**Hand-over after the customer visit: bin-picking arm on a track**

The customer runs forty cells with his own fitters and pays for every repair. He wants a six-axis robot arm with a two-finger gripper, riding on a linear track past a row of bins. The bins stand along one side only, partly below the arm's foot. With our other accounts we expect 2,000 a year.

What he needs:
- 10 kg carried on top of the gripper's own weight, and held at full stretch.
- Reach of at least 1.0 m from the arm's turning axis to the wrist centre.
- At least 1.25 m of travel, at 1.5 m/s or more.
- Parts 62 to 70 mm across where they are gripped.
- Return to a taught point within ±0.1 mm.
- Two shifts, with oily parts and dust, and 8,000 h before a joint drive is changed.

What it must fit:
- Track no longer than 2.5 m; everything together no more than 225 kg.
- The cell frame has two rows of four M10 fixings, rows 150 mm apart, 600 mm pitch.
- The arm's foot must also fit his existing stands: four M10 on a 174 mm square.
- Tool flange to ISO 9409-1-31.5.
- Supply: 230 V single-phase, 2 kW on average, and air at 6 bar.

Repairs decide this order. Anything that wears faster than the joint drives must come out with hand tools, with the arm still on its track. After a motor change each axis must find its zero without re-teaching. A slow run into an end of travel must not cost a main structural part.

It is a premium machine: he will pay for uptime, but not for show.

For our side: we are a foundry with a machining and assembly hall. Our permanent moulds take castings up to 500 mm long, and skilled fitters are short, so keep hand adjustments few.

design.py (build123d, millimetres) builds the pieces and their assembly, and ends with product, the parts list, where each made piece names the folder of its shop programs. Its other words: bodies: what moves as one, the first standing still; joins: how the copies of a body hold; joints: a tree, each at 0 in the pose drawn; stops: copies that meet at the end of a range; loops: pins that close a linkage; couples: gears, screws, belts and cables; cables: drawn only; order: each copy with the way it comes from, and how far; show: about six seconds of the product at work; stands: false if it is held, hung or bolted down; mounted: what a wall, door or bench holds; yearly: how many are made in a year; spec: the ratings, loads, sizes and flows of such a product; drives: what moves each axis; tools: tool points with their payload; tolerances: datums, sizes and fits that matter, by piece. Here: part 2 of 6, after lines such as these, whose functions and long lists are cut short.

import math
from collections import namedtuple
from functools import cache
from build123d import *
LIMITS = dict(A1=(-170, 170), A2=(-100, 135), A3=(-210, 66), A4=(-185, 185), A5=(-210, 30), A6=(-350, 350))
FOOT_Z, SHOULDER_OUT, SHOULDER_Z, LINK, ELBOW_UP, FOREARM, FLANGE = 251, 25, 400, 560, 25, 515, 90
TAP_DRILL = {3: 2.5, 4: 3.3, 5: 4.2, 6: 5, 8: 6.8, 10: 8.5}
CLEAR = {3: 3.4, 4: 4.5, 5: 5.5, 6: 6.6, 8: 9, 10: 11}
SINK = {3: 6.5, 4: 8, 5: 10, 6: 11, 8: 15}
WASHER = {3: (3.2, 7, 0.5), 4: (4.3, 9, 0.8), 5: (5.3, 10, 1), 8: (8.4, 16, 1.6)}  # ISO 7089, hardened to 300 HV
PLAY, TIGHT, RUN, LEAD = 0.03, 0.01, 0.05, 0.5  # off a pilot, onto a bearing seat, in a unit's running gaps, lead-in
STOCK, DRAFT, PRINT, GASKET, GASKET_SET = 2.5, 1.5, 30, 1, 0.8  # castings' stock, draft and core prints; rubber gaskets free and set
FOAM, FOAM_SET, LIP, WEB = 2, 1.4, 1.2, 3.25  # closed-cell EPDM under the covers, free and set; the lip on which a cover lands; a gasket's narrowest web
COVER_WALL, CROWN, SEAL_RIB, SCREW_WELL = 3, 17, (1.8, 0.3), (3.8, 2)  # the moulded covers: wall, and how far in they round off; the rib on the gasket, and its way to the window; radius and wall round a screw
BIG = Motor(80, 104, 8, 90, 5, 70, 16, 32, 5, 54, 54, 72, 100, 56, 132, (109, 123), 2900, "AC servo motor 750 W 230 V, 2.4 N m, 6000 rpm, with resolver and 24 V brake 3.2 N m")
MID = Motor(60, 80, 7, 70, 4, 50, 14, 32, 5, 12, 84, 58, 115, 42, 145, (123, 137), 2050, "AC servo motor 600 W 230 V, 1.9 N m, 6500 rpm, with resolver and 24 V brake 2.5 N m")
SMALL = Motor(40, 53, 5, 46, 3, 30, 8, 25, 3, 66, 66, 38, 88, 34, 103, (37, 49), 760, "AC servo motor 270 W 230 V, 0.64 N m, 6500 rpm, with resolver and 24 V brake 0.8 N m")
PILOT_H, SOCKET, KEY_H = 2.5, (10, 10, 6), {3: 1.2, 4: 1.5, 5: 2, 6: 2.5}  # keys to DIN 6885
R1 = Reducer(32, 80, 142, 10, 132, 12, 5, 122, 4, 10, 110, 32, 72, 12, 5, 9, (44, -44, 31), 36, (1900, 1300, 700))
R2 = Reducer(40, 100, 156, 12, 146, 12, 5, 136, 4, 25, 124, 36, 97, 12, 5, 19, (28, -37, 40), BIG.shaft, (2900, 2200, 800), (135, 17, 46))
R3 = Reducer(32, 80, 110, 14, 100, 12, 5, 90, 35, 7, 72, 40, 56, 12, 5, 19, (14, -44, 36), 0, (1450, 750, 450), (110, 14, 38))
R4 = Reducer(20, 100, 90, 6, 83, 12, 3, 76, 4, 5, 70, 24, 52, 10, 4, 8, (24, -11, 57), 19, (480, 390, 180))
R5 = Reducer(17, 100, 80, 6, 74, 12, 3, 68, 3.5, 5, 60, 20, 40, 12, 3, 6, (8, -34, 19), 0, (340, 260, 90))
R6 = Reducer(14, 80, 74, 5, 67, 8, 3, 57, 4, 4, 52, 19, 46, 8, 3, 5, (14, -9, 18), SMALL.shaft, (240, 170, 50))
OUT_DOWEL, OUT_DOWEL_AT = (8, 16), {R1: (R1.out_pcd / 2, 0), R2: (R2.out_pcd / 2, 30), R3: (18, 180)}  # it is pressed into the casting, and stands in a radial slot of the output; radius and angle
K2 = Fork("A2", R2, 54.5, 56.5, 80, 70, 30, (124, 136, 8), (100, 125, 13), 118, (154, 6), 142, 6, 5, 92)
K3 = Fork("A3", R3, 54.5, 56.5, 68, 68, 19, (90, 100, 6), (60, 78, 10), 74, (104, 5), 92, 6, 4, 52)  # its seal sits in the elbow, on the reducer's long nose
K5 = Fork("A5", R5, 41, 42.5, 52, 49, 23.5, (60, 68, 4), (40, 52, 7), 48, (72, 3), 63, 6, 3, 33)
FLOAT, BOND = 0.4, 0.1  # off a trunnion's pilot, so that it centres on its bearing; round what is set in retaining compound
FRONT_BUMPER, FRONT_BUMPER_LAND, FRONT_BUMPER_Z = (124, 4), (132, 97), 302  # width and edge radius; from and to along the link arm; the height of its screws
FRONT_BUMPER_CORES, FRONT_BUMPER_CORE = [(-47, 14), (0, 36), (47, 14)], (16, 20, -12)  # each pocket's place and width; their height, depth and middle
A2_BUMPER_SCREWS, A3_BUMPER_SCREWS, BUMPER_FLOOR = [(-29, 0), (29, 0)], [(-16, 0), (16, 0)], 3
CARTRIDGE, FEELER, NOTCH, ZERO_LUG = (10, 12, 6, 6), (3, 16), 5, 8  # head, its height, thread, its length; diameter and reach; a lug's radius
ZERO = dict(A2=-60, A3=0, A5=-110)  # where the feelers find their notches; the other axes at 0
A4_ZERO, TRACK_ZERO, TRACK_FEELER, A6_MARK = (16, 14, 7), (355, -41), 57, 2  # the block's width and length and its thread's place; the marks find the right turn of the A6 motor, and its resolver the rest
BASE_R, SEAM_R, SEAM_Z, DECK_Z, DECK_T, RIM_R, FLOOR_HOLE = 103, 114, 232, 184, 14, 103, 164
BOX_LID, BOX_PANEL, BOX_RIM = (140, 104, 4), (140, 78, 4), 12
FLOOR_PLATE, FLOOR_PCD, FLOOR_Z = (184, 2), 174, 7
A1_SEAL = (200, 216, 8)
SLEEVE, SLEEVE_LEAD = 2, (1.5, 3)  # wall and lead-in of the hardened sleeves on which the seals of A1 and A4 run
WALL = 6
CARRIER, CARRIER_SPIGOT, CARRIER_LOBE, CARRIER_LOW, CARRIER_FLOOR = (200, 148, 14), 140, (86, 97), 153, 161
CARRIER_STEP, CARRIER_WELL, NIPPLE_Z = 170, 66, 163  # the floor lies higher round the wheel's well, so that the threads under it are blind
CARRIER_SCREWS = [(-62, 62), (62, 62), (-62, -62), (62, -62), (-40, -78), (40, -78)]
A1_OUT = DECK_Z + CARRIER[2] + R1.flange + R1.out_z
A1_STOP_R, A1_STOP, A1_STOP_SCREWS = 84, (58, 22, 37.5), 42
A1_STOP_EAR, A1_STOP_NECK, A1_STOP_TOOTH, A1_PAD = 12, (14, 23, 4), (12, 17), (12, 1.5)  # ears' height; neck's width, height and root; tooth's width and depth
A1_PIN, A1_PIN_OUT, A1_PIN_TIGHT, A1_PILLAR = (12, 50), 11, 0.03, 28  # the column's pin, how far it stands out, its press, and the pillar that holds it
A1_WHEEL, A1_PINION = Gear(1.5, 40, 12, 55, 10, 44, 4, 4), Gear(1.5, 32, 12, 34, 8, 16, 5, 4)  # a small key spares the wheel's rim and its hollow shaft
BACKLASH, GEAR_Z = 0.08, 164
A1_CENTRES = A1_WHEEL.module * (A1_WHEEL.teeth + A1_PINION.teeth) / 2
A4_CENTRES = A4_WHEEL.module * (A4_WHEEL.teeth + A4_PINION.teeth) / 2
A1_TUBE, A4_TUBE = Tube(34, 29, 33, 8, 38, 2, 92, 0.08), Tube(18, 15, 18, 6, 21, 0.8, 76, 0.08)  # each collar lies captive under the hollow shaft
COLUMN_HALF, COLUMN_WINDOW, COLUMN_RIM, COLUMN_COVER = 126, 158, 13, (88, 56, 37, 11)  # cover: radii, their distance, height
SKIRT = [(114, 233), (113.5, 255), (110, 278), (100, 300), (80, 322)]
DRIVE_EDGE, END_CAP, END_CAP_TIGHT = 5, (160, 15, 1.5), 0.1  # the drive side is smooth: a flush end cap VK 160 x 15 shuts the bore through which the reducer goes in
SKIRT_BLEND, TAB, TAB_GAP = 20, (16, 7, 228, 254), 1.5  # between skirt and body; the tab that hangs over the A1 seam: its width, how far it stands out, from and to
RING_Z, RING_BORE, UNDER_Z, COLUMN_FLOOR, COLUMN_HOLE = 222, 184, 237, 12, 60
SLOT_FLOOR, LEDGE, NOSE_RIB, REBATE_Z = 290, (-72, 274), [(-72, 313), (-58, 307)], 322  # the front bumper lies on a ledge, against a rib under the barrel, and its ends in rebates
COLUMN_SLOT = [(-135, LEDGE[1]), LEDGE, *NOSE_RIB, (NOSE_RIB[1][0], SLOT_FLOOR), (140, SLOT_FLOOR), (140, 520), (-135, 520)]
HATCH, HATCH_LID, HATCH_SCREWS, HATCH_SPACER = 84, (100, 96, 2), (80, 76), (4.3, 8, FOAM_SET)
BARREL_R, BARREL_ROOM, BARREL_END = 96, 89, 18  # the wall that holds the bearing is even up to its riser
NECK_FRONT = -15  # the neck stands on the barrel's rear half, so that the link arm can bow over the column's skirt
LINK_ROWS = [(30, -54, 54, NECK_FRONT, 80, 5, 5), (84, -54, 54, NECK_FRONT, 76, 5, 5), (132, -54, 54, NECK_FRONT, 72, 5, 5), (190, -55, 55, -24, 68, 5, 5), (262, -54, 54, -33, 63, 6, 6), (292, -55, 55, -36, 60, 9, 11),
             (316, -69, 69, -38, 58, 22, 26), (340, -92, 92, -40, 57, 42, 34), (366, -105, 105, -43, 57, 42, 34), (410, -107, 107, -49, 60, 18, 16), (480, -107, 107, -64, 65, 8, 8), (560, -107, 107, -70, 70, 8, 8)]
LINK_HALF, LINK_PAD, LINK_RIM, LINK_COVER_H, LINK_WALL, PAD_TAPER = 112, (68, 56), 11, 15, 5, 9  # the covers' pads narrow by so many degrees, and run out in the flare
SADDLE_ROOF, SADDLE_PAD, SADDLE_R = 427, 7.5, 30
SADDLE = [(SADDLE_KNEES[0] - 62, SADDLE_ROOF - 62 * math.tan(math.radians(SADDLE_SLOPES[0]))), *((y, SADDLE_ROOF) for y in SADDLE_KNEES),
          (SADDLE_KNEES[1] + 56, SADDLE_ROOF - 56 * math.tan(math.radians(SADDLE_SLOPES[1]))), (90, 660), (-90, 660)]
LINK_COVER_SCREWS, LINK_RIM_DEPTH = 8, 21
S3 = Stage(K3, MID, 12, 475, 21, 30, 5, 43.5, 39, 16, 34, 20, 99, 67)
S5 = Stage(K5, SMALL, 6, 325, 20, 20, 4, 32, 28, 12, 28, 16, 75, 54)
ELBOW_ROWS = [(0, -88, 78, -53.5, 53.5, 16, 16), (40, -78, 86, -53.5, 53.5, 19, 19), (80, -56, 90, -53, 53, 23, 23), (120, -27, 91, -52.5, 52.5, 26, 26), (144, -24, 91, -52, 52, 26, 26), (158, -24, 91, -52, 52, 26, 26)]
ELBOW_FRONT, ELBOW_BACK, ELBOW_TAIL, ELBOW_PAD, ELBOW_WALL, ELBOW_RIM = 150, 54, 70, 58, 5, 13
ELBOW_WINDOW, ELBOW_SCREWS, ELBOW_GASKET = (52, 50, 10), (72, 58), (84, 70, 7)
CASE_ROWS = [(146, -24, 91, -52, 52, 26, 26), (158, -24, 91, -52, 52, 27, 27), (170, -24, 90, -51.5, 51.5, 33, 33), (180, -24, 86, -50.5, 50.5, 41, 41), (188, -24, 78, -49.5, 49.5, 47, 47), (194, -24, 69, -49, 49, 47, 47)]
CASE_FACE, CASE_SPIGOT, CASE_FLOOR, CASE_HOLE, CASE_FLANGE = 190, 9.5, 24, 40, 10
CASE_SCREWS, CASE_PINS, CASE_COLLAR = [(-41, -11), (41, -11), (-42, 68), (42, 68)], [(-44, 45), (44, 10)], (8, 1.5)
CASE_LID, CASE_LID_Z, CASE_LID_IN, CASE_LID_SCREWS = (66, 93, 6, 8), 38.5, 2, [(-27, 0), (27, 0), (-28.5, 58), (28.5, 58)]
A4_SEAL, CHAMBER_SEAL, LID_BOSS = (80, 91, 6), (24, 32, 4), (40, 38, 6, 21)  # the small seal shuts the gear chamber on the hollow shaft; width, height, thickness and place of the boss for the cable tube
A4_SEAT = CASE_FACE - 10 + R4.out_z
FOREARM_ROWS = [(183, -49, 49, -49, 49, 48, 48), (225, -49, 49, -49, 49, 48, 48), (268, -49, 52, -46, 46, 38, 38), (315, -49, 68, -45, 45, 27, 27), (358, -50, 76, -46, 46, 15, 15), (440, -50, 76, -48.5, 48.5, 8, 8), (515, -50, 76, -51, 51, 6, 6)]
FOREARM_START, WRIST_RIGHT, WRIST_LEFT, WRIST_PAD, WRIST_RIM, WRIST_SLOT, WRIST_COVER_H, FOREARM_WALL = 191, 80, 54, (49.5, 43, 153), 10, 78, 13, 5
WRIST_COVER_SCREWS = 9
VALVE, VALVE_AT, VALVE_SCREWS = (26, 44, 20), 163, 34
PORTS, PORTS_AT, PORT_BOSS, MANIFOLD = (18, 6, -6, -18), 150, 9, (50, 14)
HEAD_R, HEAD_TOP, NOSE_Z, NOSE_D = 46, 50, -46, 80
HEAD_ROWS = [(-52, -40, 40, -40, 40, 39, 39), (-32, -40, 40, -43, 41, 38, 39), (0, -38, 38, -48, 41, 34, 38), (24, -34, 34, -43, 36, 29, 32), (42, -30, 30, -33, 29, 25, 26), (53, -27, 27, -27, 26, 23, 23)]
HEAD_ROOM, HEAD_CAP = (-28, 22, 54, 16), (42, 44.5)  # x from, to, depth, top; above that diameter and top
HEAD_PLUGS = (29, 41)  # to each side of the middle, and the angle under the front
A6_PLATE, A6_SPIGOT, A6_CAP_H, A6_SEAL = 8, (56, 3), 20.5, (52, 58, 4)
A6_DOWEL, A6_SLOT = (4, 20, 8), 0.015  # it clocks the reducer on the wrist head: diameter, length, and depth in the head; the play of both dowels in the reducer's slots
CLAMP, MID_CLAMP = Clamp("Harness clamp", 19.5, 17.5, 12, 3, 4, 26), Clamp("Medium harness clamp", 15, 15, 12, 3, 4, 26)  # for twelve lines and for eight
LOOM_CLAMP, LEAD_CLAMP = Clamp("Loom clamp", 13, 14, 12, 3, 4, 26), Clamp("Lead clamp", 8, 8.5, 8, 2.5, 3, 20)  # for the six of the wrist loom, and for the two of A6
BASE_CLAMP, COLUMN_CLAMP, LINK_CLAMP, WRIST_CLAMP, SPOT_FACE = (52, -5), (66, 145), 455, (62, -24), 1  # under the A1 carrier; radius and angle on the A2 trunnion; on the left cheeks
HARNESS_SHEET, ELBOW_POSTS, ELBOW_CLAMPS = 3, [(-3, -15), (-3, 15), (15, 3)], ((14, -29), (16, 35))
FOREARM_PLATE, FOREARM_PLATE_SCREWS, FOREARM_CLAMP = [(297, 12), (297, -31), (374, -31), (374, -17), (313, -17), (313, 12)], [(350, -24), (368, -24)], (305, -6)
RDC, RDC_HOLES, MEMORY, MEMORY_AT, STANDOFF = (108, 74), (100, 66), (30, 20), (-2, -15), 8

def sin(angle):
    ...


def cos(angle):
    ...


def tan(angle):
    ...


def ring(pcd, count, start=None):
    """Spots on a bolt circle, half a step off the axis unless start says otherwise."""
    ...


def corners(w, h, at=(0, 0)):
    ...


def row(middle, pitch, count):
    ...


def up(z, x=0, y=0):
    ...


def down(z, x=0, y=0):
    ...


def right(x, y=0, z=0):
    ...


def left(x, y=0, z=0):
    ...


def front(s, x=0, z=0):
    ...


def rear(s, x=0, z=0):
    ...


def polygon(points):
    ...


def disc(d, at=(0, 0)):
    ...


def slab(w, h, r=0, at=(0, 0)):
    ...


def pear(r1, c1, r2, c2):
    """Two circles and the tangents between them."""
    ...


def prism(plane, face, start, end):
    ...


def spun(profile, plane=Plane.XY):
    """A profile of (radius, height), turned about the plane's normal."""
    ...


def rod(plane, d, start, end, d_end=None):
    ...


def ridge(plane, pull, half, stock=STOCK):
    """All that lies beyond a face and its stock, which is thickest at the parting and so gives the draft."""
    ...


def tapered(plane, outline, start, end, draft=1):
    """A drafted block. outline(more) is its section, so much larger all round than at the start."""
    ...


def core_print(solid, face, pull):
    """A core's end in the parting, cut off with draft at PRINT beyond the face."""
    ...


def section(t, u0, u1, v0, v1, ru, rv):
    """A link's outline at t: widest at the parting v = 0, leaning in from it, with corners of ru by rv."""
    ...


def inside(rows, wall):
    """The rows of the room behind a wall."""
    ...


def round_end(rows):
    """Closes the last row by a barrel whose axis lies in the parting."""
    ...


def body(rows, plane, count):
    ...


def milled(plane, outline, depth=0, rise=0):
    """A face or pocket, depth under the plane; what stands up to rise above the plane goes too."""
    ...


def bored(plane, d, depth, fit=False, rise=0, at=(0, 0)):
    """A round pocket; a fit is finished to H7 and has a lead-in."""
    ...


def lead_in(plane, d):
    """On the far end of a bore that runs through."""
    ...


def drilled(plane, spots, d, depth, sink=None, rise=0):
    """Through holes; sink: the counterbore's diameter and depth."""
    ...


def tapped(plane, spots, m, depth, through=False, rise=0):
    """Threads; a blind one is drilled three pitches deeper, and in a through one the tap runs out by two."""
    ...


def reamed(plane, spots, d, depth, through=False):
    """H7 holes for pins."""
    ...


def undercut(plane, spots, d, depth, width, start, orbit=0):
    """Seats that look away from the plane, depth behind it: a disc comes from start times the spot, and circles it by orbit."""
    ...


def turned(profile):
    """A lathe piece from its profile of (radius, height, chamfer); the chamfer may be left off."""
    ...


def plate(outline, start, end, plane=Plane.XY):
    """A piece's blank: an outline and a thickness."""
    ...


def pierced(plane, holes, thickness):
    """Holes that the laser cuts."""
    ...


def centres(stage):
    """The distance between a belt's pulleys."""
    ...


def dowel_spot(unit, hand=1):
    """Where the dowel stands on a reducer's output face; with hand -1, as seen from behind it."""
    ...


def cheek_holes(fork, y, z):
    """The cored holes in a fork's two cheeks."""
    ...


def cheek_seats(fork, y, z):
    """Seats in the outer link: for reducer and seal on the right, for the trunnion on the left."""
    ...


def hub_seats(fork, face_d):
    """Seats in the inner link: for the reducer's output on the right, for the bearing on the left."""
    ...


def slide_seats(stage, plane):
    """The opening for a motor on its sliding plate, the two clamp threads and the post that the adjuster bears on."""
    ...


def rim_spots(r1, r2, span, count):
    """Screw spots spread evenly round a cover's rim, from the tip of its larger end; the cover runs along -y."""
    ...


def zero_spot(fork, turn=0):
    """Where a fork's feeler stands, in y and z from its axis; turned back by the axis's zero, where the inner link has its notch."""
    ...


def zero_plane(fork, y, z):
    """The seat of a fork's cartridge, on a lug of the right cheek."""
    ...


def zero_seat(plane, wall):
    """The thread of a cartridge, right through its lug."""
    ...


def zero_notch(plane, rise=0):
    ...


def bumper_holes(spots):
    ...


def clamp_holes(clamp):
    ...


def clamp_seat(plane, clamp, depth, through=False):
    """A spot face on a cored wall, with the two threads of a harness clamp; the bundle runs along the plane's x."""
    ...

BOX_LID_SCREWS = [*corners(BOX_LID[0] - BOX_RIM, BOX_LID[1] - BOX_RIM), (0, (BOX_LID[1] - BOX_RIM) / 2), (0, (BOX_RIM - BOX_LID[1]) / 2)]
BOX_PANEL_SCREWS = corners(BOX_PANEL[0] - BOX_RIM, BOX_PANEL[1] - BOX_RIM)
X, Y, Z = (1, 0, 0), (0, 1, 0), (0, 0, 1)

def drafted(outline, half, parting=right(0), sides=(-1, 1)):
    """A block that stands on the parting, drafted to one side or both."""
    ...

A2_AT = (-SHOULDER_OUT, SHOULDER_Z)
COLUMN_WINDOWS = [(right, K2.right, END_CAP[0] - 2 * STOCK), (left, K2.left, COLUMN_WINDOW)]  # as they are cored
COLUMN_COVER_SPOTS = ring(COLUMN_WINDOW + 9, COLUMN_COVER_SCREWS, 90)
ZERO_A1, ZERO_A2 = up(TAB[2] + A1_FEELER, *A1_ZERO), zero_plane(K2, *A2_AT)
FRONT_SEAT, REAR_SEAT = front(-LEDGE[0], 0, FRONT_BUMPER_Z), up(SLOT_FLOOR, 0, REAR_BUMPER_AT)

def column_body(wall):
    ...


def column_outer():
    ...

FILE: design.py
def column_prints():
    windows = [rod(side(COLUMN_HALF, *A2_AT), d, -1, PRINT, d - 3) for side, _, d in COLUMN_WINDOWS]
    return [*windows, core_print(rod(down(RING_Z), RING_BORE - 2 * STOCK, RING_Z - UNDER_Z + STOCK, 2 * PRINT), down(RING_Z), X)]


@cache
def column_slot():
    with BuildPart() as rebate:
        extrude(right(0) * polygon([*COLUMN_SLOT[:2], (LEDGE[0], REBATE_Z), (COLUMN_SLOT[0][0], REBATE_Z + 2)]), FRONT_BUMPER[0] / 2 + 0.5, both=True)
        fillet(rebate.edges().filter_by(lambda edge: edge.center().Y > -SEAM_R), FRONT_BUMPER[1])
    with BuildPart() as slot:
        extrude(right(0) * polygon([(COLUMN_SLOT[0][0], NOSE_RIB[0][1]), *COLUMN_SLOT[2:]]), K2.cheek, both=True)
        fillet([edge for edge in slot.edges() if abs(edge.center().X) > 1 or edge.center().Z <= SLOT_FLOOR], FRONT_BUMPER[1])
        add(rebate.part)
    return slot.part


@cache
def column_room():
    floor = A1_OUT + COLUMN_FLOOR + STOCK
    wall = polygon([*COLUMN_SLOT[:2], (LEDGE[0], SLOT_FLOOR), *COLUMN_SLOT[-3:]]).outer_wire().offset_2d(WALL + 2)
    with BuildPart() as room:
        add(column_body(WALL))
        add(prism(Plane.XY, slab(2 * (COLUMN_HALF - COLUMN_RIM), 400), floor, 600), mode=Mode.INTERSECT)
        add(prism(right(0), Face(wall), -K2.left - STOCK, K2.left + STOCK), mode=Mode.SUBTRACT)
        add(prism(right(0, *A2_AT), pear(R2.od / 2 + 30, (0, 28), R2.od / 2 + 4, (0, 0)), K2.cheek, K2.right + STOCK), mode=Mode.SUBTRACT)  # the reducer's seat
        add(rod(up(0, 0, A1_STOP_R), A1_PILLAR, floor, SLOT_FLOOR), mode=Mode.SUBTRACT)
        add([rod(side(0, *A2_AT), d, seat + STOCK, COLUMN_HALF - 1) for side, seat, d in COLUMN_WINDOWS])
        add([rod(Plane.XY, COLUMN_HOLE, RING_Z, floor + 1), rod(Plane.XY, HATCH, floor, SLOT_FLOOR + 5)])
        add(cheek_holes(K2, *A2_AT)[1])  # the drive cheek is cast solid under its riser
        add(column_prints())
    return room.part


@cache
def make_column():
    with BuildPart() as column:
        add(column_outer())
        add([column_room(), column_slot()], mode=Mode.SUBTRACT)
        under = down(RING_Z)
        bored(under, 2 * SEAM_R + 24, 0, rise=6)
        milled(under, disc(2 * SEAM_R + 50) - disc(A1_SEAL[0] - 2 * SLEEVE - BOND) - slab(TAB[0] + 6, 10, 0, (0, SEAM_R + TAB_GAP + 5)), SKIRT[0][1] - RING_Z)
        bored(under, RING_BORE, UNDER_Z - RING_Z)
        bored(down(UNDER_Z), R1.out_d, A1_OUT - UNDER_Z, fit=True)
        undercut(down(A1_OUT), [(0, 0)], 52, COLUMN_FLOOR, 4, 0, orbit=15.5)
        drilled(down(A1_OUT), ring(R1.out_pcd, R1.out_n), CLEAR[R1.out_m], COLUMN_FLOOR)
        reamed(down(A1_OUT), [dowel_spot(R1)], OUT_DOWEL[0], OUT_DOWEL[1] / 2 + 0.5)
        reamed(down(UNDER_Z), [(0, -A1_STOP_R)], A1_PIN[0] - A1_PIN_TIGHT, SLOT_FLOOR - UNDER_Z, through=True)  # the pin is driven out from under the rear bumper
        milled(left(COLUMN_HALF, *A2_AT), slab(220, 240, 0, (0, -10)), rise=STOCK + 1)
        tapped(left(COLUMN_HALF, *A2_AT), COLUMN_COVER_SPOTS, 4, 8)
        bored(right(COLUMN_HALF, *A2_AT), END_CAP[0], END_CAP[1] + 1, fit=True)
        cheek_seats(K2, *A2_AT)
        tapped(up(SLOT_FLOOR), corners(*HATCH_SCREWS), 4, WALL + 2, through=True)
        tapped(FRONT_SEAT, A2_BUMPER_SCREWS, 4, 8.5)
        tapped(REAR_SEAT, A2_BUMPER_SCREWS, 4, WALL + 2, through=True)
        zero_seat(ZERO_A1, FEELER[1])
        zero_seat(ZERO_A2, ZERO_A2.origin.X - K2.cheek)
    return column.part


def bumper_cores():
    high, deep, middle = FRONT_BUMPER_CORE
    return [tapered(up(0, x, middle), lambda more: slab(w - 2 * more, high - 2 * more, 4 - more), 0, deep, 2) for x, w in FRONT_BUMPER_CORES]


@cache
def make_front_a2_bumper():
    """A rounded block of rubber, cored from behind. Its z points forward from its seat; the link arm's neck lands on its slope."""
    (width, edge), bow = FRONT_BUMPER, LIMITS["A2"][1] + 1
    nose, crest = ((A2_AT[0] + NECK_FRONT * cos(bow) - s * sin(bow), A2_AT[1] + NECK_FRONT * sin(bow) + s * cos(bow)) for s in FRONT_BUMPER_LAND)
    points = [LEDGE, (nose[0], LEDGE[1]), nose, crest, (LEDGE[0], NOSE_RIB[0][1] - 1)]
    with BuildPart() as bumper:
        with BuildSketch(Plane(FRONT_SEAT.location.inverse() * right(0).location)) as outline:
            Polygon(*points[::-1], align=None)
            for point, r in zip(points, (4.5, 8, 14, 4.5, 4.5)):
                fillet(outline.vertices().sort_by_distance((*point, 0))[0], r)
        extrude(amount=width / 2, both=True)
        fillet(bumper.edges().filter_by(Axis.X, reverse=True), edge)
        add(bumper_cores(), mode=Mode.SUBTRACT)
        bumper_holes(A2_BUMPER_SCREWS)
    return bumper.part


# ======== Link arm ========

A3_MOTOR_Z = LINK - centres(S3)
A2_SINK = (WASHER[R2.out_m][1] + 1, R2.out_m + WASHER[R2.out_m][2] + 0.5)  # the output's screws and washers lie under the motor's flange
LINK_SPOTS = rim_spots(LINK_PAD[0] - LINK_RIM / 2, LINK_PAD[1] - LINK_RIM / 2, centres(S3), LINK_COVER_SCREWS)
ZERO_A3, A3_SEAT = zero_plane(K3, 0, LINK), up(SADDLE_ROOF)
LINK_CLAMP_SEAT = Plane((SPOT_FACE - K3.left - STOCK, 0, LINK_CLAMP), Z, (-1, 0, 0))


def link_outline(inset):
    return pear(LINK_PAD[0] - inset, (0, 0), LINK_PAD[1] - inset, (0, -centres(S3)))


@cache
def link_outer():
    with BuildPart() as barrel:
        add(rod(right(0), 2 * BARREL_R, -K2.hub - 8, K2.hub + 8))
        add([ridge(side(K2.hub), Y, BARREL_R, 1.5) for side in (right, left)], mode=Mode.SUBTRACT)
    with BuildPart() as link:
        add(body(round_end(LINK_ROWS), Plane.XY, 44))
        add([tapered(side(LINK_HALF, 0, LINK), lambda more: link_outline(more - 8 * tan(PAD_TAPER)), 8, K3.cheek - LINK_HALF - 16, PAD_TAPER) for side in (right, left)])
        add([ridge(side(LINK_HALF), Y, LINK_PAD[0], 1.5) for side in (right, left)], mode=Mode.SUBTRACT)
        x, y, z = ZERO_A3.origin
        add(drafted(slab(20, 2 * ZERO_LUG + 10, 3, (x - 10.8, z - 5)).outer_wire(), ZERO_LUG - y, front(0), [1]))
        add(barrel.part)
    return link.part


def link_prints():
    output = K2.right - R2.out_z
    return [*(core_print(prism(side(0, 0, LINK), link_outline(LINK_RIM), K3.right + STOCK, 200), side(LINK_HALF), Y) for side in (right, left)),
            core_print(rod(right(0), R2.out_d - 2 * STOCK, output + STOCK, 200), right(K2.hub), Y), core_print(rod(left(0), K2.shoulder - 2 * STOCK, 0, 200), left(K2.hub), Y)]


def saddle(grow, half, r):
    """The room between the cheeks, round at its foot; grown, it is the wall round that room."""
    with BuildPart() as slot:
        with BuildSketch(right(0)) as outline:
            Polygon(*SADDLE, align=None)
            fillet(outline.vertices().filter_by(lambda v: abs(v.X) < 50), 2 + LINK_WALL)
            if grow:
                offset(amount=grow, kind=Kind.INTERSECTION)
        extrude(amount=half, both=True)
        fillet([e for e in slot.edges() if abs(abs(e.center().X) - half) < 0.01 and abs(e.center().Y) < 80 and e.center().Z < LINK], r)
    return slot.part


@cache
def link_slot():
    return saddle(0, K3.cheek, SADDLE_R)


@cache
def link_room():
    with BuildPart() as barrel:
        add(spun([(0, BARREL_END - K2.hub), (BARREL_ROOM, BARREL_END - K2.hub), (BARREL_ROOM, K2.hub - 10), (R2.out_d / 2 + 9, K2.hub - 10), (R2.out_d / 2 + 6, K2.web - STOCK), (0, K2.web - STOCK)], right(0)))
        fillet(barrel.edges().filter_by(GeomType.CIRCLE), 4)
    with BuildPart() as room:
        add(body(inside([(BARREL_ROOM - 20, -45, 48, *LINK_ROWS[1][3:]), (110, *LINK_ROWS[1][1:4], 74, 5, 5), *LINK_ROWS[2:]], LINK_WALL), Plane.XY, 32))
        add(prism(right(0), slab(300, 1400), LINK_RIM_DEPTH - LINK_HALF, LINK_HALF - LINK_RIM_DEPTH), mode=Mode.INTERSECT)
        add([saddle(LINK_WALL, K3.left + STOCK, SADDLE_R), prism(right(0), slab(200, 200, 0, (0, 425)), K3.cheek, K3.right + STOCK)], mode=Mode.SUBTRACT)
        add([rod(Plane(A3_SEAT.location * Pos(*spot)), 14, -SADDLE_PAD, 0) for spot in A3_BUMPER_SCREWS], mode=Mode.SUBTRACT)
        add([barrel.part, rod(right(0), BIG.pilot - 2 * STOCK, 0, K2.hub), rod(right(0, 0, A3_MOTOR_Z), MID.side - 4, K3.cheek - 5, K3.right + 8), *cheek_holes(K3, 0, LINK)])
        add(link_prints())
    return room.part


@cache
def make_link_arm():
    with BuildPart() as link:
        add(link_outer())
        add([link_room(), link_slot()], mode=Mode.SUBTRACT)
        for side in (right, left):
            milled(side(LINK_HALF, 0, LINK), link_outline(-12), rise=6)
            tapped(side(LINK_HALF, 0, LINK), LINK_SPOTS, 4, 8)
        milled(right(K3.right, 0, LINK), link_outline(LINK_RIM + 0.5), rise=STOCK + 1)
        cheek_seats(K3, 0, LINK)
        slide_seats(S3, right(K3.right, 0, A3_MOTOR_Z))
        hub_seats(K2, 2 * BARREL_R + 2)
        web = K2.right - R2.out_z - K2.web
        bored(right(K2.web + web), BIG.pilot, web + STOCK + 0.5, fit=True)  # in line with the reducer's seat
        lead_in(left(-K2.web), BIG.pilot)
        drilled(left(-K2.web), ring(R2.out_pcd, R2.out_n), CLEAR[R2.out_m], 7, A2_SINK)
        tapped(right(K2.web + web), ring(BIG.pcd, 4, 0), BIG.m, web, through=True)
        tapped(A3_SEAT, A3_BUMPER_SCREWS, 4, SADDLE_PAD, through=True)
        clamp_seat(LINK_CLAMP_SEAT, MID_CLAMP, 8.5)
        zero_seat(ZERO_A3, ZERO_A3.origin.X - K3.cheek)
        zero_notch(right(LINK_ROWS[1][2], *zero_spot(K2, ZERO["A2"])), 0.5)
    return link.part


# ======== Elbow housing ========

ELBOW_PLANE = Plane((0, 0, 0), Z, (0, -1, 0))
ELBOW_BARREL = [(-ELBOW_TAIL * sin(a), low * cos(a), high * cos(a), v0, v1, ru * cos(a), rv) for _, low, high, v0, v1, ru, rv in ELBOW_ROWS[:1] for a in (86, 76, 64, 52, 39, 26, 13)]


@cache
def elbow_skin():
    return body(ELBOW_BARREL + ELBOW_ROWS, ELBOW_PLANE, 26)


@cache
def elbow_outer():
    with BuildPart() as elbow:
        add(elbow_skin())
        add([rod(side(0), 2 * ELBOW_PAD + 3, K3.hub - 12, K3.hub + STOCK, 2 * ELBOW_PAD) for side in (right, left)])
        add([ridge(front(ELBOW_FRONT), X, K3.hub, 1.5), ridge(rear(-ELBOW_BACK), X, K3.hub, 1.5)], mode=Mode.SUBTRACT)
        floor = K3.right - R3.nose - 1 + STOCK  # the reducer's pocket is left in the pattern, in two steps
        add([rod(right(0), R3.pilot - 2 * STOCK, floor, K3.hub + 5, R3.pilot - 2), rod(right(0), R3.out_d - 2 * STOCK - 1, K3.right - R3.out_z + STOCK, floor, R3.out_d - 2 * STOCK)], mode=Mode.SUBTRACT)
    return elbow.part


def elbow_prints():
    return [rod(left(K3.hub), K3.shoulder - 2 * STOCK, STOCK - 1, PRINT, K3.shoulder - 8), core_print(rod(front(ELBOW_FRONT, 0, CASE_LID_Z), CASE_LID[0] - 4, -ELBOW_RIM - 5, 2 * PRINT), front(ELBOW_FRONT), X)]


@cache
def elbow_room():
    with BuildPart() as room:
        add(body(inside(ELBOW_BARREL[2:] + ELBOW_ROWS, ELBOW_WALL), ELBOW_PLANE, 20))
        add(prism(front(0), slab(200, 300), ELBOW_RIM - ELBOW_BACK - 2, ELBOW_FRONT - ELBOW_RIM), mode=Mode.INTERSECT)
        add([rod(right(0), R3.pilot + 12, K3.web - STOCK, K3.hub, R3.pilot + 24), rod(left(0), 2 * ELBOW_PAD - 4, K3.hub - 14, K3.hub, 2 * ELBOW_PAD + 4)], mode=Mode.SUBTRACT)
        add(rod(left(0), K3.shoulder - 2 * STOCK, 0, K3.hub + STOCK - 1))
        add(elbow_prints())
    return room.part


@cache
def make_elbow_housing():
    with BuildPart() as elbow:
        add(elbow_outer())
        add(elbow_room(), mode=Mode.SUBTRACT)
        hub_seats(K3, 2 * ELBOW_PAD + 26)
        tapped(right(K3.right - R3.out_z), [(-s, z) for s, z in ELBOW_POSTS], 4, K3.right - R3.out_z - K3.web + STOCK, through=True)
        zero_notch(right(ELBOW_ROWS[2][4] - 0.5, *zero_spot(K3, ZERO["A3"])), 1.5)
        nose, back = front(ELBOW_FRONT), rear(-ELBOW_BACK)
        milled(nose, slab(130, 150, 0, (0, CASE_LID_Z)), rise=6)
        milled(nose, slab(CASE_LID[0] + 2, CASE_LID[1] + 2, CASE_LID[3] + 0.5, (0, CASE_LID_Z)), ELBOW_RIM + 1)
        tapped(nose, CASE_SCREWS, 5, ELBOW_RIM, through=True)
        reamed(nose, CASE_PINS, 5, 7)
        milled(back, slab(2 * K3.hub + 26, 120), rise=6)
        milled(back, slab(*ELBOW_WINDOW), ELBOW_RIM - 1)
        tapped(back, corners(*ELBOW_SCREWS), 4, 7)
    return elbow.part


# ======== Forearm ========

WRIST_SPOTS = rim_spots(WRIST_PAD[0] - WRIST_RIM / 2, WRIST_PAD[1] - WRIST_RIM / 2, WRIST_PAD[2], WRIST_COVER_SCREWS)
ZERO_A5, A4_FEELER = zero_plane(K5, -FOREARM, 0), CASE_FACE + A4_ZERO[2]
WRIST_CLAMP_SEAT = Plane((SPOT_FACE - K5.left - STOCK, WRIST_CLAMP[0] - FOREARM, WRIST_CLAMP[1]), Y, (-1, 0, 0))


def wrist_plane(way, x, back=0):
    """On a cheek of the wrist, back behind A5, with its y toward the nose."""
    return Plane((way * x, back - FOREARM, 0), (0, 0, way), (way, 0, 0))


def wrist_outline(inset):
    return pear(WRIST_PAD[0] - inset, (0, 0), WRIST_PAD[1] - inset, (0, -WRIST_PAD[2]))


@cache
def forearm_outer():
    with BuildPart() as arm:
        add(body(round_end(FOREARM_ROWS), front(0), 34))
        add([prism(wrist_plane(1, 0), wrist_outline(0), K5.right, WRIST_RIGHT + 8), prism(wrist_plane(-1, 0), wrist_outline(0), K5.cheek - 10, WRIST_LEFT + 8)])
        x, y, z = ZERO_A5.origin
        add(drafted(slab(19, 2 * ZERO_LUG + 16, 3, (x - 9.9, -y - 9)).outer_wire(), ZERO_LUG - z, down(0), [1]))
        add([ridge(right(WRIST_RIGHT), Z, WRIST_PAD[0], 1.5), ridge(left(WRIST_LEFT), Z, WRIST_PAD[0], 1.5), ridge(rear(FOREARM_START), Z, FOREARM_ROWS[0][2], 1.5)], mode=Mode.SUBTRACT)
    return arm.part


def forearm_prints():
    return [core_print(prism(wrist_plane(1, 0), wrist_outline(WRIST_RIM), K5.right + STOCK, 200), right(WRIST_RIGHT), Z),
            core_print(prism(wrist_plane(-1, 0), wrist_outline(WRIST_RIM), K5.left + STOCK, 200), left(WRIST_LEFT), Z),
            core_print(rod(rear(FOREARM_START), A4_SEAL[1] - 2 * STOCK, FOREARM_START - A4_SEAT - R4.flange + STOCK, 2 * PRINT), rear(FOREARM_START), Z)]


@cache
def forearm_slot():
    with BuildPart() as slot:
        extrude(slab(2 * K5.cheek, 2 * WRIST_SLOT, 8, (0, -FOREARM)), 70, both=True)
    return slot.part


@cache
def forearm_room():
    start, end, bulkhead = A4_SEAT + R4.flange + 12, FOREARM - WRIST_SLOT - FOREARM_WALL, FOREARM - WRIST_PAD[2] - WRIST_PAD[1] + 4
    with BuildPart() as room:
        add(body(inside(FOREARM_ROWS[:-1], FOREARM_WALL), front(0), 18))
        add(prism(front(0), slab(200, 200), start, end), mode=Mode.INTERSECT)
        add([prism(front(0), slab(60, 200, 0, (K5.cheek + 30, 0)), bulkhead, FOREARM), prism(front(0), slab(60, 200, 0, (13 - WRIST_LEFT - 30, 0)), bulkhead, FOREARM)], mode=Mode.SUBTRACT)
        add(prism(wrist_plane(-1, 0, (WRIST_SLOT + FOREARM_WALL + WRIST_PAD[2] + 22) / 2), slab(56, WRIST_PAD[2] + 22 - WRIST_SLOT - FOREARM_WALL, 12), 20, K5.left + 4))
        add([rod(front(0), R4.pilot - 12, FOREARM_START, start + 1), rod(wrist_plane(1, 0, centres(S5)), SMALL.side - 4, 30, K5.right + 8), *cheek_holes(K5, -FOREARM, 0)])
        add(forearm_prints())
    return room.part


@cache
def make_forearm():
    with BuildPart() as arm:
        add(forearm_outer())
        add([forearm_room(), forearm_slot()], mode=Mode.SUBTRACT)
        for plane in (wrist_plane(1, WRIST_RIGHT), wrist_plane(-1, WRIST_LEFT)):
            milled(plane, wrist_outline(-12), rise=6)
            tapped(plane, WRIST_SPOTS, 4, 8)
        milled(wrist_plane(1, K5.right), wrist_outline(WRIST_RIM + 0.5), rise=STOCK + 1)
        bored(wrist_plane(1, WRIST_RIGHT), R5.od + 1, WRIST_RIGHT - K5.right - STOCK)
        cheek_seats(K5, -FOREARM, 0)
        clamp_seat(WRIST_CLAMP_SEAT, LEAD_CLAMP, -WRIST_CLAMP_SEAT.origin.X - K5.cheek, through=True)
        tapped(right(K5.right), [(-s, z) for s, z in FOREARM_PLATE_SCREWS], 4, K5.right - K5.cheek, through=True)
        slide_seats(S5, wrist_plane(1, K5.right, centres(S5)))
        valve = wrist_plane(1, K5.right, VALVE_AT)
        drilled(valve, [(0, 0)], 14, K5.right - K5.cheek)
        tapped(valve, [(-VALVE_SCREWS / 2, 0), (VALVE_SCREWS / 2, 0)], 3, K5.right - K5.cheek, through=True)
        mouth, seat = rear(FOREARM_START), rear(A4_SEAT + R4.flange)
        bored(mouth, 120, 0, rise=6)
        bored(mouth, A4_SEAL[1], A4_SEAT + R4.flange - FOREARM_START, fit=True)
        bored(seat, R4.pilot, R4.back + 0.5, fit=True)
        tapped(seat, ring(R4.pcd, R4.n), R4.m, 9)
        zero_seat(ZERO_A5, ZERO_A5.origin.X - K5.cheek)
        zero_notch(up(FOREARM_ROWS[0][4], 0, -A4_FEELER), 0.5)
    return arm.part


# ======== Wrist head ========

HEAD_PORTS = [Plane((k * x, 0, 0), X, (0, -cos(a), -sin(a))).offset(HEAD_R) for x, a in [HEAD_PLUGS] for k in (-1, 1)]  # threads for a hose holder, plugged


@cache
def head_outer():
    with BuildPart() as barrel:
        add(rod(right(0), 2 * HEAD_R, -K5.hub - 8, K5.hub + 8))
        y, z = zero_spot(K5, ZERO["A5"])
        add(drafted(slab(14, 18, 3, (-K5.hub + 2, z + 3)).outer_wire(), y + 6, rear(0), [1]))  # the ear for the notch
        add([ridge(side(K5.hub), Y, HEAD_R, 1.5) for side in (right, left)], mode=Mode.SUBTRACT)
    with BuildPart() as head:
        add(body(HEAD_ROWS, Plane.XY, 14))
        add([ridge(down(NOSE_Z), Y, NOSE_D / 2, 1.5), ridge(up(HEAD_TOP), Y, 0, 0.5)], mode=Mode.SUBTRACT)
        add(barrel.part)
    return head.part


def head_prints():
    return [core_print(rod(left(0), K5.shoulder - 2 * STOCK, 0, 100), left(K5.hub), Y), core_print(rod(right(0), R5.out_d - 2 * STOCK, K5.right - R5.out_z + STOCK, 100), right(K5.hub), Y),
            core_print(rod(down(NOSE_Z), 42, -10, 2 * PRINT), down(NOSE_Z), Y)]

@cache
def head_room():
    x0, x1, depth, top = HEAD_ROOM
    with BuildPart() as room:
        extrude(up(NOSE_Z + 5) * slab(x1 - x0, depth, 9, ((x0 + x1) / 2, 0)), top - NOSE_Z - 5)
        add([rod(right(0), 2 * HEAD_R - 18, 10 - K5.hub, x1 - 0.5), rod(right(0), 22, 0, K5.hub), rod(Plane.XY, HEAD_CAP[0], 0, HEAD_CAP[1])])
        add(head_prints())
    return room.part


@cache
def make_wrist_head():
    with BuildPart() as head:
        add(head_outer())
        add(head_room(), mode=Mode.SUBTRACT)
        hub_seats(K5, 2 * HEAD_R + 46)
        zero_notch(right(K5.hub, *zero_spot(K5, ZERO["A5"])))
        nose = down(NOSE_Z)
        bored(nose, NOSE_D + 36, 0, rise=6)
        bored(nose, A6_SPIGOT[0], A6_SPIGOT[1] + 1, fit=True)
        milled(nose, slab(HEAD_ROOM[1] - HEAD_ROOM[0] - 1, 43, 5.5, ((HEAD_ROOM[0] + HEAD_ROOM[1]) / 2, 0)), 7)
        tapped(nose, ring(R6.pcd, R6.n), R6.m, 7.5)
        reamed(nose, [(0, -R6.pcd / 2)], A6_DOWEL[0], A6_DOWEL[2] + 0.5)
        for port in HEAD_PORTS:
            tapped(port, [(0, 0)], 4, 5, rise=1)
    return head.part


# ======== Covers and their gaskets ========


Cover = namedtuple("Cover", "r1 r2 span height rim spots floor round_window", defaults=[False])
COLUMN_SHELL = Cover(*COLUMN_COVER, COLUMN_COVER[0] - COLUMN_WINDOW / 2, COLUMN_COVER_SPOTS, 2, True)
LINK_SHELL = Cover(*LINK_PAD, centres(S3), LINK_COVER_H, LINK_RIM, LINK_SPOTS, 2)
WRIST_SHELL = Cover(*WRIST_PAD, WRIST_COVER_H, WRIST_RIM, WRIST_SPOTS, 3)


def cover_outline(shell, inset):
    return pear(shell.r1 - inset, (0, 0), shell.r2 - inset, (0, -shell.span))


def cover_window(shell, inset):
    return disc(2 * (shell.r1 - inset)) if shell.round_window else cover_outline(shell, inset)


def screw_notch(shell, spot, r):
    """Round a screw, and open to the cover's edge."""
    x, y = spot
    return pear(r, spot, r, tuple(Vector(x, y) + Vector(x, y - min(max(y, -shell.span), 0)).normalized() * 14))


def crown(shell, wall=0):
    """A cover's outside, or its inside behind the wall."""
    levels = [((shell.height - wall) * sin(a) / sin(80), wall + (CROWN - wall) * (1 - cos(a))) for a in (0, 20, 40, 60, 80)]
    return Solid.make_loft([up(z).location * cover_outline(shell, inset + z * tan(2)).outer_wire() for z, inset in levels])


def cover_room(shell):
    """What the mould's core leaves free: all but the rib that presses the gasket, and the walls round the screws."""
    (rib, way_in), (r, wall) = SEAL_RIB, SCREW_WELL
    outer, inner = (tapered(Plane.XY, lambda more: cover_window(shell, inset + k * more), 0, shell.height) for inset, k in ((shell.rim - way_in - rib, -1), (shell.rim - way_in, 1)))
    return crown(shell, COVER_WALL).cut(outer - inner, *(tapered(Plane.XY, lambda more: screw_notch(shell, spot, r + wall + more), 0, shell.height) for spot in shell.spots))


def crowned(shell):
    """A moulded cover of even wall, with sunk screws and a lip round its gasket."""
    add(crown(shell))
    add(cover_room(shell), mode=Mode.SUBTRACT)
    add(prism(Plane.XY, (cover_outline(shell, 0) - cover_outline(shell, LIP)).face(), -FOAM_SET, 0))
    add([tapered(Plane.XY, lambda more: screw_notch(shell, spot, SCREW_WELL[0] + more), shell.floor, shell.height + 1) for spot in shell.spots], mode=Mode.SUBTRACT)
    add([rod(up(0, *spot), CLEAR[4], 0, shell.floor) for spot in shell.spots], mode=Mode.SUBTRACT)


@cache
def make_column_cover():
    with BuildPart() as cover:
        crowned(COLUMN_SHELL)
    return cover.part


@cache
def make_link_cover():
    with BuildPart() as cover:
        crowned(LINK_SHELL)
    return cover.part


@cache
def make_wrist_cable_cover():
    with BuildPart() as cover:
        crowned(WRIST_SHELL)
    return cover.part


@cache
def make_wrist_belt_cover():
    with BuildPart() as cover:
        crowned(WRIST_SHELL)
        add([rod(up(WRIST_COVER_H, x, -PORTS_AT), PORT_BOSS + 1, -COVER_WALL, 0) for x in PORTS], mode=Mode.SUBTRACT)
    return cover.part


ELBOW_SEAT = rear(-ELBOW_BACK)


def elbow_cap(wall=0):
    """The elbow's barrel, carried on behind its flat back with draft on its sides; or the inside of that, behind the wall. Its z = 0 lies on that back."""
    _, low, high, _, half, ru, rv = ELBOW_ROWS[0]
    first, rows = math.degrees(math.asin(ELBOW_BACK / (ELBOW_TAIL - wall))), []
    for a in (first + (87 - first) * k / 6 for k in range(7)):
        z = (ELBOW_TAIL - wall) * sin(a) - ELBOW_BACK
        side = half - wall - z * tan(3)
        rows.append((z, (low + wall) * cos(a), (high - wall) * cos(a), -side, side, (ru - wall) * cos(a), rv - wall))
    return Solid.make_loft([Plane((0, 0, 0), Y, (0, 0, -1)).location * section(-r[0], *r[1:]) for r in rows])


def elbow_cover_room():
    (w, h, r), (rib, _), (well, wall) = ELBOW_WINDOW, SEAL_RIB, SCREW_WELL
    outer, inner = (tapered(Plane.XY, lambda more: slab(w + 2 * (gap + k * more), h + 2 * (gap + k * more), r + gap + k * more), FOAM_SET, 20) for gap, k in ((1 + rib, 1), (1, -1)))
    return elbow_cap(COVER_WALL).cut(outer - inner, *(rod(up(FOAM_SET, *spot), 2 * (well + wall), 0, 20, 2 * (well + wall) + 0.7) for spot in corners(*ELBOW_SCREWS)))


@cache
def make_elbow_cover():
    """Its wall lands on the elbow, round the gasket."""
    with BuildPart() as cover:
        add(elbow_cap())
        add(elbow_cover_room(), mode=Mode.SUBTRACT)
        add([spun([(0, 0), (CLEAR[4] / 2, 0), (CLEAR[4] / 2, 2), (SCREW_WELL[0], 2), (SCREW_WELL[0] + 0.35, 20), (0, 20)], up(FOAM_SET, *spot)) for spot in corners(*ELBOW_SCREWS)], mode=Mode.SUBTRACT)
    return cover.part


def gasket(outline, window, spots, t=GASKET, hole=CLEAR[4]):
    with BuildPart() as sheet:
        plate(outline, 0, t)
        pierced(up(t), [window, *(disc(hole, spot) for spot in spots)], t)
    return sheet.part


def cover_gasket(shell):
    """It lies inside a cover's lip, and is notched from outside for the screws."""
    outline = cover_outline(shell, LIP + 0.3).cut(*(screw_notch(shell, spot, CLEAR[4] / 2) for spot in shell.spots))
    return gasket(outline.face(), cover_window(shell, shell.rim / 2 + CLEAR[4] / 2 + WEB), [], FOAM)


@cache
def make_column_gasket():
    return cover_gasket(COLUMN_SHELL)


@cache
def make_link_gasket():
    return cover_gasket(LINK_SHELL)


@cache
def make_wrist_gasket():
    return cover_gasket(WRIST_SHELL)


@cache
def make_elbow_gasket():
    return gasket(slab(*ELBOW_GASKET), slab(*ELBOW_WINDOW), corners(*ELBOW_SCREWS), FOAM)


@cache
def make_port_gasket():
    return lid(slab(PORTS[0] - PORTS[-1] + PORT_BOSS + 2 * WEB, PORT_BOSS + 2 * WEB, 5), FOAM, [disc(PORT_BOSS, (x, 0)) for x in PORTS])


@cache
def make_hatch_gasket():
    """Its holes take the spacers that set its squeeze."""
    return gasket(slab(*HATCH_LID[:2], 10), disc(HATCH), corners(*HATCH_SCREWS), FOAM, HATCH_SPACER[1] + 0.4)


@cache
def make_floor_gasket():
    return gasket(disc(FLOOR_PLATE[0] + 0.6), disc(FLOOR_HOLE - 0.6), ring(FLOOR_PCD, 6))


@cache
def make_lid_gasket():
    return gasket(slab(*BOX_LID[:2], 6), slab(BOX_LID[0] - 2 * BOX_RIM, BOX_LID[1] - 2 * BOX_RIM, 8.5), BOX_LID_SCREWS)


@cache
def make_panel_gasket():
    return gasket(slab(*BOX_PANEL[:2], 6), slab(BOX_PANEL[0] - 2 * BOX_RIM, BOX_PANEL[1] - 2 * BOX_RIM, 8.5), BOX_PANEL_SCREWS)


def lid(outline, thickness, holes):
    with BuildPart() as sheet:
        plate(outline, 0, thickness)
        pierced(up(thickness), holes, thickness)
    return sheet.part


@cache
def make_floor_plate():
    return lid(disc(FLOOR_PLATE[0]), FLOOR_PLATE[1], [disc(CLEAR[4], spot) for spot in ring(FLOOR_PCD, 6)])


@cache
def make_hatch_lid():
    return lid(slab(*HATCH_LID[:2], 10), HATCH_LID[2], [disc(CLEAR[4], spot) for spot in corners(*HATCH_SCREWS)])


@cache
def make_box_lid():
    with BuildPart() as sheet:
        plate(slab(*BOX_LID[:2], 6), 0, BOX_LID[2])
        pierced(up(BOX_LID[2]), [disc(CLEAR[4], spot) for spot in BOX_LID_SCREWS], BOX_LID[2])
        tapped(up(BOX_LID[2]), corners(*RDC_HOLES), 3, BOX_LID[2], through=True)
    return sheet.part


# name, spot, hole, body and plug: the sockets on the connector panel
SOCKETS = [("Motor socket", (-38, 0), 25, 31, 44), ("Data socket", (-5, 12), 16, 21, 38), ("Air socket", (20, 14), 12, 15, 16), ("Signal socket", (44, 14), 12, 16, 30), ("Fuse holder", (44, -13), 12, 15, 8)]
EARTH_AT, BREATHER_AT = (23, -12), (-51, -20)
MEMORY_HOLES = [(x, 0) for x in row(0, MEMORY[0] - 8, 2)]
MEMORY_POSTS = [(MEMORY_AT[0] + x, MEMORY_AT[1]) for x, _ in MEMORY_HOLES]


@cache
def make_connector_panel():
    with BuildPart() as sheet:
        plate(slab(*BOX_PANEL[:2], 6), 0, BOX_PANEL[2])
        pierced(up(BOX_PANEL[2]), [*(disc(CLEAR[4], spot) for spot in BOX_PANEL_SCREWS), *(disc(hole + 0.3, spot) for _, spot, hole, *_ in SOCKETS)], BOX_PANEL[2])
        tapped(up(BOX_PANEL[2]), [EARTH_AT], 4, BOX_PANEL[2], through=True)
        tapped(up(BOX_PANEL[2]), [BREATHER_AT], 5, BOX_PANEL[2], through=True)
        tapped(up(BOX_PANEL[2]), MEMORY_POSTS, 3, BOX_PANEL[2], through=True)
    return sheet.part


# ======== Made pieces of the drives ========


BASE_CLAMP_SEAT, A1_NIPPLE = Plane((*BASE_CLAMP, CARRIER_LOW), Y, (0, 0, -1)), rear(2 - CARRIER_LOBE[1], 0, NIPPLE_Z)  # the grease gun reaches it through the connector box


@cache
def make_a1_carrier():
    top, low = DECK_Z + CARRIER[2], down(CARRIER_LOW)
    with BuildPart() as carrier:
        plate((disc(CARRIER[0]) & slab(CARRIER[1], 300)).face(), CARRIER_LOW, top)
        bored(up(top), R1.pilot, top - CARRIER_STEP, fit=True)
        bored(up(CARRIER_STEP), CARRIER_WELL, CARRIER_STEP - CARRIER_FLOOR)
        bored(up(CARRIER_FLOOR), A1_TUBE.foot_d, A1_TUBE.foot + 0.5, fit=True)
        tapped(up(top), ring(R1.pcd, R1.n), R1.m, 12)
        drilled(up(top), CARRIER_SCREWS, CLEAR[8], CARRIER[2] + 1)
        tapped(up(top), [(x, -A1_STOP_R) for x in row(0, A1_STOP_SCREWS, 2)], 8, CARRIER[2] + 1, through=True)
        spigot = (disc(CARRIER_SPIGOT - PLAY) + slab(CARRIER_LOBE[0], CARRIER_LOBE[1] - 2, 12, (0, -CARRIER_LOBE[1] / 2 + 1))).face()
        spigot = spigot.fillet_2d(9, [v for v in spigot.vertices() if abs(math.hypot(v.X, v.Y) - (CARRIER_SPIGOT - PLAY) / 2) < 0.01 and abs(abs(v.X) - CARRIER_LOBE[0] / 2) < 0.01])
        milled(low, slab(220, 260) - spigot, DECK_Z - CARRIER_LOW)
        motor = down(CARRIER_LOW, 0, A1_CENTRES)
        bored(motor, BIG.pilot, PILOT_H + 0.5, fit=True)
        bored(motor, 56, GEAR_Z + A1_PINION.face + 2 - CARRIER_LOW)
        bored(motor, 24, BIG.reach + 1)
        tapped(motor, ring(BIG.pcd, 4), BIG.m, 10)
        tapped(BASE_CLAMP_SEAT, clamp_holes(CLAMP), CLAMP.m, 10.5)
        tapped(A1_NIPPLE, [(0, 0)], 6, 13, through=True)
    return carrier.part


TOOTH_AT, STOP_PAD = (A1_STOP[1] - A1_STOP_TOOTH[1]) / 2, (A1_STOP_TOOTH[1] - 1, *A1_PAD)


def stop_casting():
    (w, d, h), (neck, waist, root), tooth = A1_STOP, A1_STOP_NECK, A1_STOP_TOOTH[0] / 2
    half = [(w / 2, -1), (w / 2, A1_STOP_EAR), (neck / 2, A1_STOP_EAR), (tooth, waist), (tooth, h)]
    with BuildPart() as stop:
        with BuildSketch(front(0)) as outline:
            Polygon(*half, *((-x, z) for x, z in half[::-1]), align=None)
            fillet(outline.vertices().filter_by(lambda v: abs(v.X) == neck / 2), root)
        extrude(amount=d / 2, both=True)
        with BuildSketch(right(0)) as step:
            with Locations((d / 2 - A1_STOP_TOOTH[1], waist)):
                RectangleRounded(d, h, 1.5, align=(Align.MAX, Align.MIN))
        extrude(amount=w, both=True, mode=Mode.SUBTRACT)
    return stop.part


@cache
def make_a1_stop():
    """The column's pin meets the pads on its tooth. In a crash its neck bends and so takes up the arm's energy, and it is renewed."""
    with BuildPart() as stop:
        add(stop_casting())
        milled(down(0), slab(A1_STOP[0] + 30, A1_STOP[1] + 30), rise=7)
        drilled(down(0), [(x, 0) for x in row(0, A1_STOP_SCREWS, 2)], CLEAR[8], A1_STOP_EAR)
    return stop.part


ZERO_A4 = up(ELBOW_UP + FOREARM_ROWS[0][4] + FEELER[1] + 1, 0, -A4_FEELER)
CASE_PLUG = right(CASE_ROWS[2][4] - 2, 10 - ELBOW_FRONT - CASE_FLOOR, ELBOW_UP + 8)
CASE_BACK, CASE_NOSE = rear(ELBOW_FRONT), front(CASE_FACE + CASE_SPIGOT, 0, ELBOW_UP)


def gear_chamber(inset=0):
    return pear(R4.out_pcd / 2 + 5 - inset, (0, ELBOW_UP), 20.5 - inset, (0, ELBOW_UP + A4_CENTRES))


@cache
def case_outer():
    (w, reach, _), top, half = A4_ZERO, ZERO_A4.origin.Z + 1, CASE_ROWS[0][4]
    fin = polygon([(-ELBOW_FRONT - CASE_FLANGE, top - 16), (-ELBOW_FRONT - CASE_FLANGE, top - 4), (-CASE_FACE, top), (-CASE_FACE - reach, top), (-CASE_FACE - reach, top - 16)])
    with BuildPart() as case:
        add(body(CASE_ROWS, ELBOW_PLANE, 9))
        add([ridge(CASE_BACK, X, half, 1.5), ridge(front(CASE_FACE), X, half, 1.5)], mode=Mode.SUBTRACT)
        add(rod(CASE_NOSE, A4_SEAL[0] + 1, -CASE_SPIGOT - 2, 5).cut(ridge(CASE_NOSE, X, A4_SEAL[0] / 2, 1.5)))
        add(drafted(fin.fillet_2d(3, fin.vertices()).outer_wire(), w / 2))  # it holds the cartridge over the forearm
    return case.part


def case_prints():
    return [core_print(prism(CASE_BACK, gear_chamber(STOCK), STOCK - CASE_FLOOR, 2 * PRINT), CASE_BACK, X),
            core_print(rod(CASE_NOSE, R4.out_d - 2 * STOCK, A4_SEAT - R4.out_z + STOCK - CASE_FACE - CASE_SPIGOT, 2 * PRINT), CASE_NOSE, X)]


@cache
def case_room():
    return rod(front(0, 0, ELBOW_UP), CASE_HOLE - 2 * STOCK, ELBOW_FRONT, CASE_FACE).fuse(*case_prints())


@cache
def make_a4_gear_case():
    axis, seat, flip = (0, ELBOW_UP), front(ELBOW_FRONT + CASE_FLANGE), lambda spots: [(-x, z) for x, z in spots]
    fin = slab(A4_ZERO[0] + 2, 20, 0, (0, ZERO_A4.origin.Z - 5.5))
    with BuildPart() as case:
        add(case_outer())
        add(case_room(), mode=Mode.SUBTRACT)
        bored(CASE_NOSE, A4_SEAL[0] + 8, 0, rise=4)
        milled(front(CASE_FACE), slab(160, 220, 0, axis) - disc(A4_SEAL[0] - 2 * SLEEVE - BOND, axis) - fin, rise=CASE_SPIGOT + 4)
        bored(CASE_NOSE, R4.out_d, CASE_FACE + CASE_SPIGOT - A4_SEAT + R4.out_z, fit=True)
        for spot in CASE_SCREWS:  # each head lies in a scallop
            outward = Vector(spot) + Vector(math.copysign(14, spot[0]), math.copysign(10, spot[1]))
            milled(seat, pear(SINK[5] / 2, spot, SINK[5] / 2, tuple(outward)[:2]), rise=CASE_FACE - ELBOW_FRONT - CASE_FLANGE)
        drilled(seat, CASE_SCREWS, CLEAR[5], CASE_FLANGE)
        milled(CASE_BACK, slab(130, 150, 0, (0, CASE_LID_Z)), rise=6)
        milled(CASE_BACK, slab(CASE_LID[0], CASE_LID[1], CASE_LID[3], (0, CASE_LID_Z)), CASE_LID_IN)
        milled(CASE_BACK, gear_chamber(), CASE_FLOOR)
        floor = rear(ELBOW_FRONT + CASE_FLOOR, 0, ELBOW_UP)
        bored(floor, CASE_HOLE, 8)
        drilled(floor, ring(R4.out_pcd, R4.out_n), CLEAR[R4.out_m], 6)
        tapped(rear(ELBOW_FRONT + CASE_LID_IN), CASE_LID_SCREWS, 3, 7.5)
        reamed(CASE_BACK, flip(CASE_PINS), 5, 7)
        bored(CASE_BACK, CASE_COLLAR[0] + 1, CASE_COLLAR[1], at=flip(CASE_PINS)[1])
        bored(ZERO_A4, CARTRIDGE[0] + 1, 0, rise=2)
        zero_seat(ZERO_A4, FEELER[1])
        bored(CASE_PLUG, 12, 0, rise=3)
        drilled(CASE_PLUG, [(0, 0)], TAP_DRILL[5], 21)  # for the grease
        tapped(CASE_PLUG, [(0, 0)], 5, 7)
    return case.part


@cache
def make_a4_gear_lid():
    """Its seal runs on the hollow shaft's end; the cable tube stands in the boss behind it."""
    w, h, t, z = LID_BOSS
    with BuildPart() as cover:
        plate(slab(CASE_LID[0] - 2 * RUN, CASE_LID[1] - 2 * RUN, CASE_LID[3], (0, CASE_LID_Z)), -t, CASE_LID[2])
        milled(down(-t), slab(120, 160, 0, (0, -CASE_LID_Z)) - slab(w, h, 8, (0, -z)), t)
        top, motor = up(CASE_LID[2]), up(CASE_LID[2], 0, ELBOW_UP + A4_CENTRES)
        bored(motor, SMALL.pilot, CASE_LID[2] + 0.5, fit=True)
        tapped(motor, ring(SMALL.pcd, 4), SMALL.m, CASE_LID[2], through=True)
        bored(up(CASE_LID[2], 0, ELBOW_UP), CHAMBER_SEAL[1], CHAMBER_SEAL[2], fit=True)
        bored(up(CASE_LID[2] - CHAMBER_SEAL[2], 0, ELBOW_UP), CHAMBER_SEAL[0] + 2, CASE_LID[2] - CHAMBER_SEAL[2])
        reamed(up(0), [(0, ELBOW_UP)], A4_TUBE.foot_d, t, through=True)
        drilled(top, CASE_LID_SCREWS, CLEAR[3], CASE_LID[2])
    return cover.part


@cache
def make_cable_tube(tube):
    r, foot, collar = tube.od / 2, (tube.foot_d + tube.tight) / 2, tube.foot + tube.collar
    with BuildPart() as sleeve:
        turned([(tube.bore / 2, 0, 0.5), (foot, 0, 0.4), (foot, tube.foot), (tube.collar_d / 2, tube.foot), (tube.collar_d / 2, collar), (r, collar), (r, tube.length, 0.4), (tube.bore / 2, tube.length, 0.6)])
    return sleeve.part


def involute(module, teeth):
    """A spur gear's outline, with a tooth on +x."""
    pitch = module * teeth / 2
    base, tip, root = pitch * cos(20), pitch + module, pitch - 1.25 * module
    roll = lambda r: math.degrees(math.sqrt(max(r * r / base**2 - 1, 0)) - math.acos(min(base / r, 1)))
    half = lambda r: math.degrees((math.pi * module / 2 - BACKLASH) / 2 / pitch) + roll(pitch) - roll(r)
    radii = [root, *(max(base, root) + (tip - max(base, root)) * f for f in (0.12, 0.4, 0.7, 1))]
    spot = lambda r, angle: Vector(r * cos(angle), r * sin(angle))
    edges = []
    for k in range(teeth):
        a, b = 360 * k / teeth, 360 * (k + 1) / teeth
        edges += [Edge.make_spline([spot(r, a - half(r)) for r in radii]), Edge.make_three_point_arc(spot(tip, a - half(tip)), spot(tip, a), spot(tip, a + half(tip))),
                  Edge.make_spline([spot(r, a + half(r)) for r in radii[::-1]]), Edge.make_three_point_arc(spot(root, a + half(root)), spot(root, (a + b) / 2), spot(root, b - half(root)))]
    return Face(Wire(edges))


def keyway(bore, key, start, end, over=0.2):
    """Along +x: a key that stands on a shaft, or with room over it the way for that key, to DIN 6885 (JS9)."""
    return prism(Plane.XY, slab(bore / 2 + KEY_H[key] + over, key, 0, ((bore / 2 + KEY_H[key] + over) / 2, 0)), start, end)


def gear_screw(gear):
    """Where the set screw enters the hub, a quarter turn from the key."""
    return Plane((0, gear.hub_d / 2, gear.face + gear.hub / 2), X, Y)


@cache
def make_gear(gear):
    with BuildPart() as wheel:
        extrude(involute(gear.module, gear.teeth), gear.face, dir=Z)
        add(spun([(0, gear.face), (gear.hub_d / 2, gear.face), (gear.hub_d / 2, gear.face + gear.hub - LEAD), (gear.hub_d / 2 - LEAD, gear.face + gear.hub), (0, gear.face + gear.hub)]))
        add(spun([(0, 0), (gear.bore / 2 + LEAD, 0), (gear.bore / 2, LEAD), (gear.bore / 2, gear.face + gear.hub - LEAD), (gear.bore / 2 + LEAD, gear.face + gear.hub), (0, gear.face + gear.hub)]), mode=Mode.SUBTRACT)
        add(keyway(gear.bore, gear.key, 0, gear.face + gear.hub), mode=Mode.SUBTRACT)
        if gear.screw:
            tapped(gear_screw(gear), [(0, 0)], gear.screw, (gear.hub_d - gear.bore) / 2 + 0.5, through=True)
    return wheel.part


COLUMN_CLAMP_SEAT = Plane(Rot(COLUMN_CLAMP[1], 0, 0) * left(K2.left + K2.flange[1], 0, COLUMN_CLAMP[0]).location)  # from the A2 axis
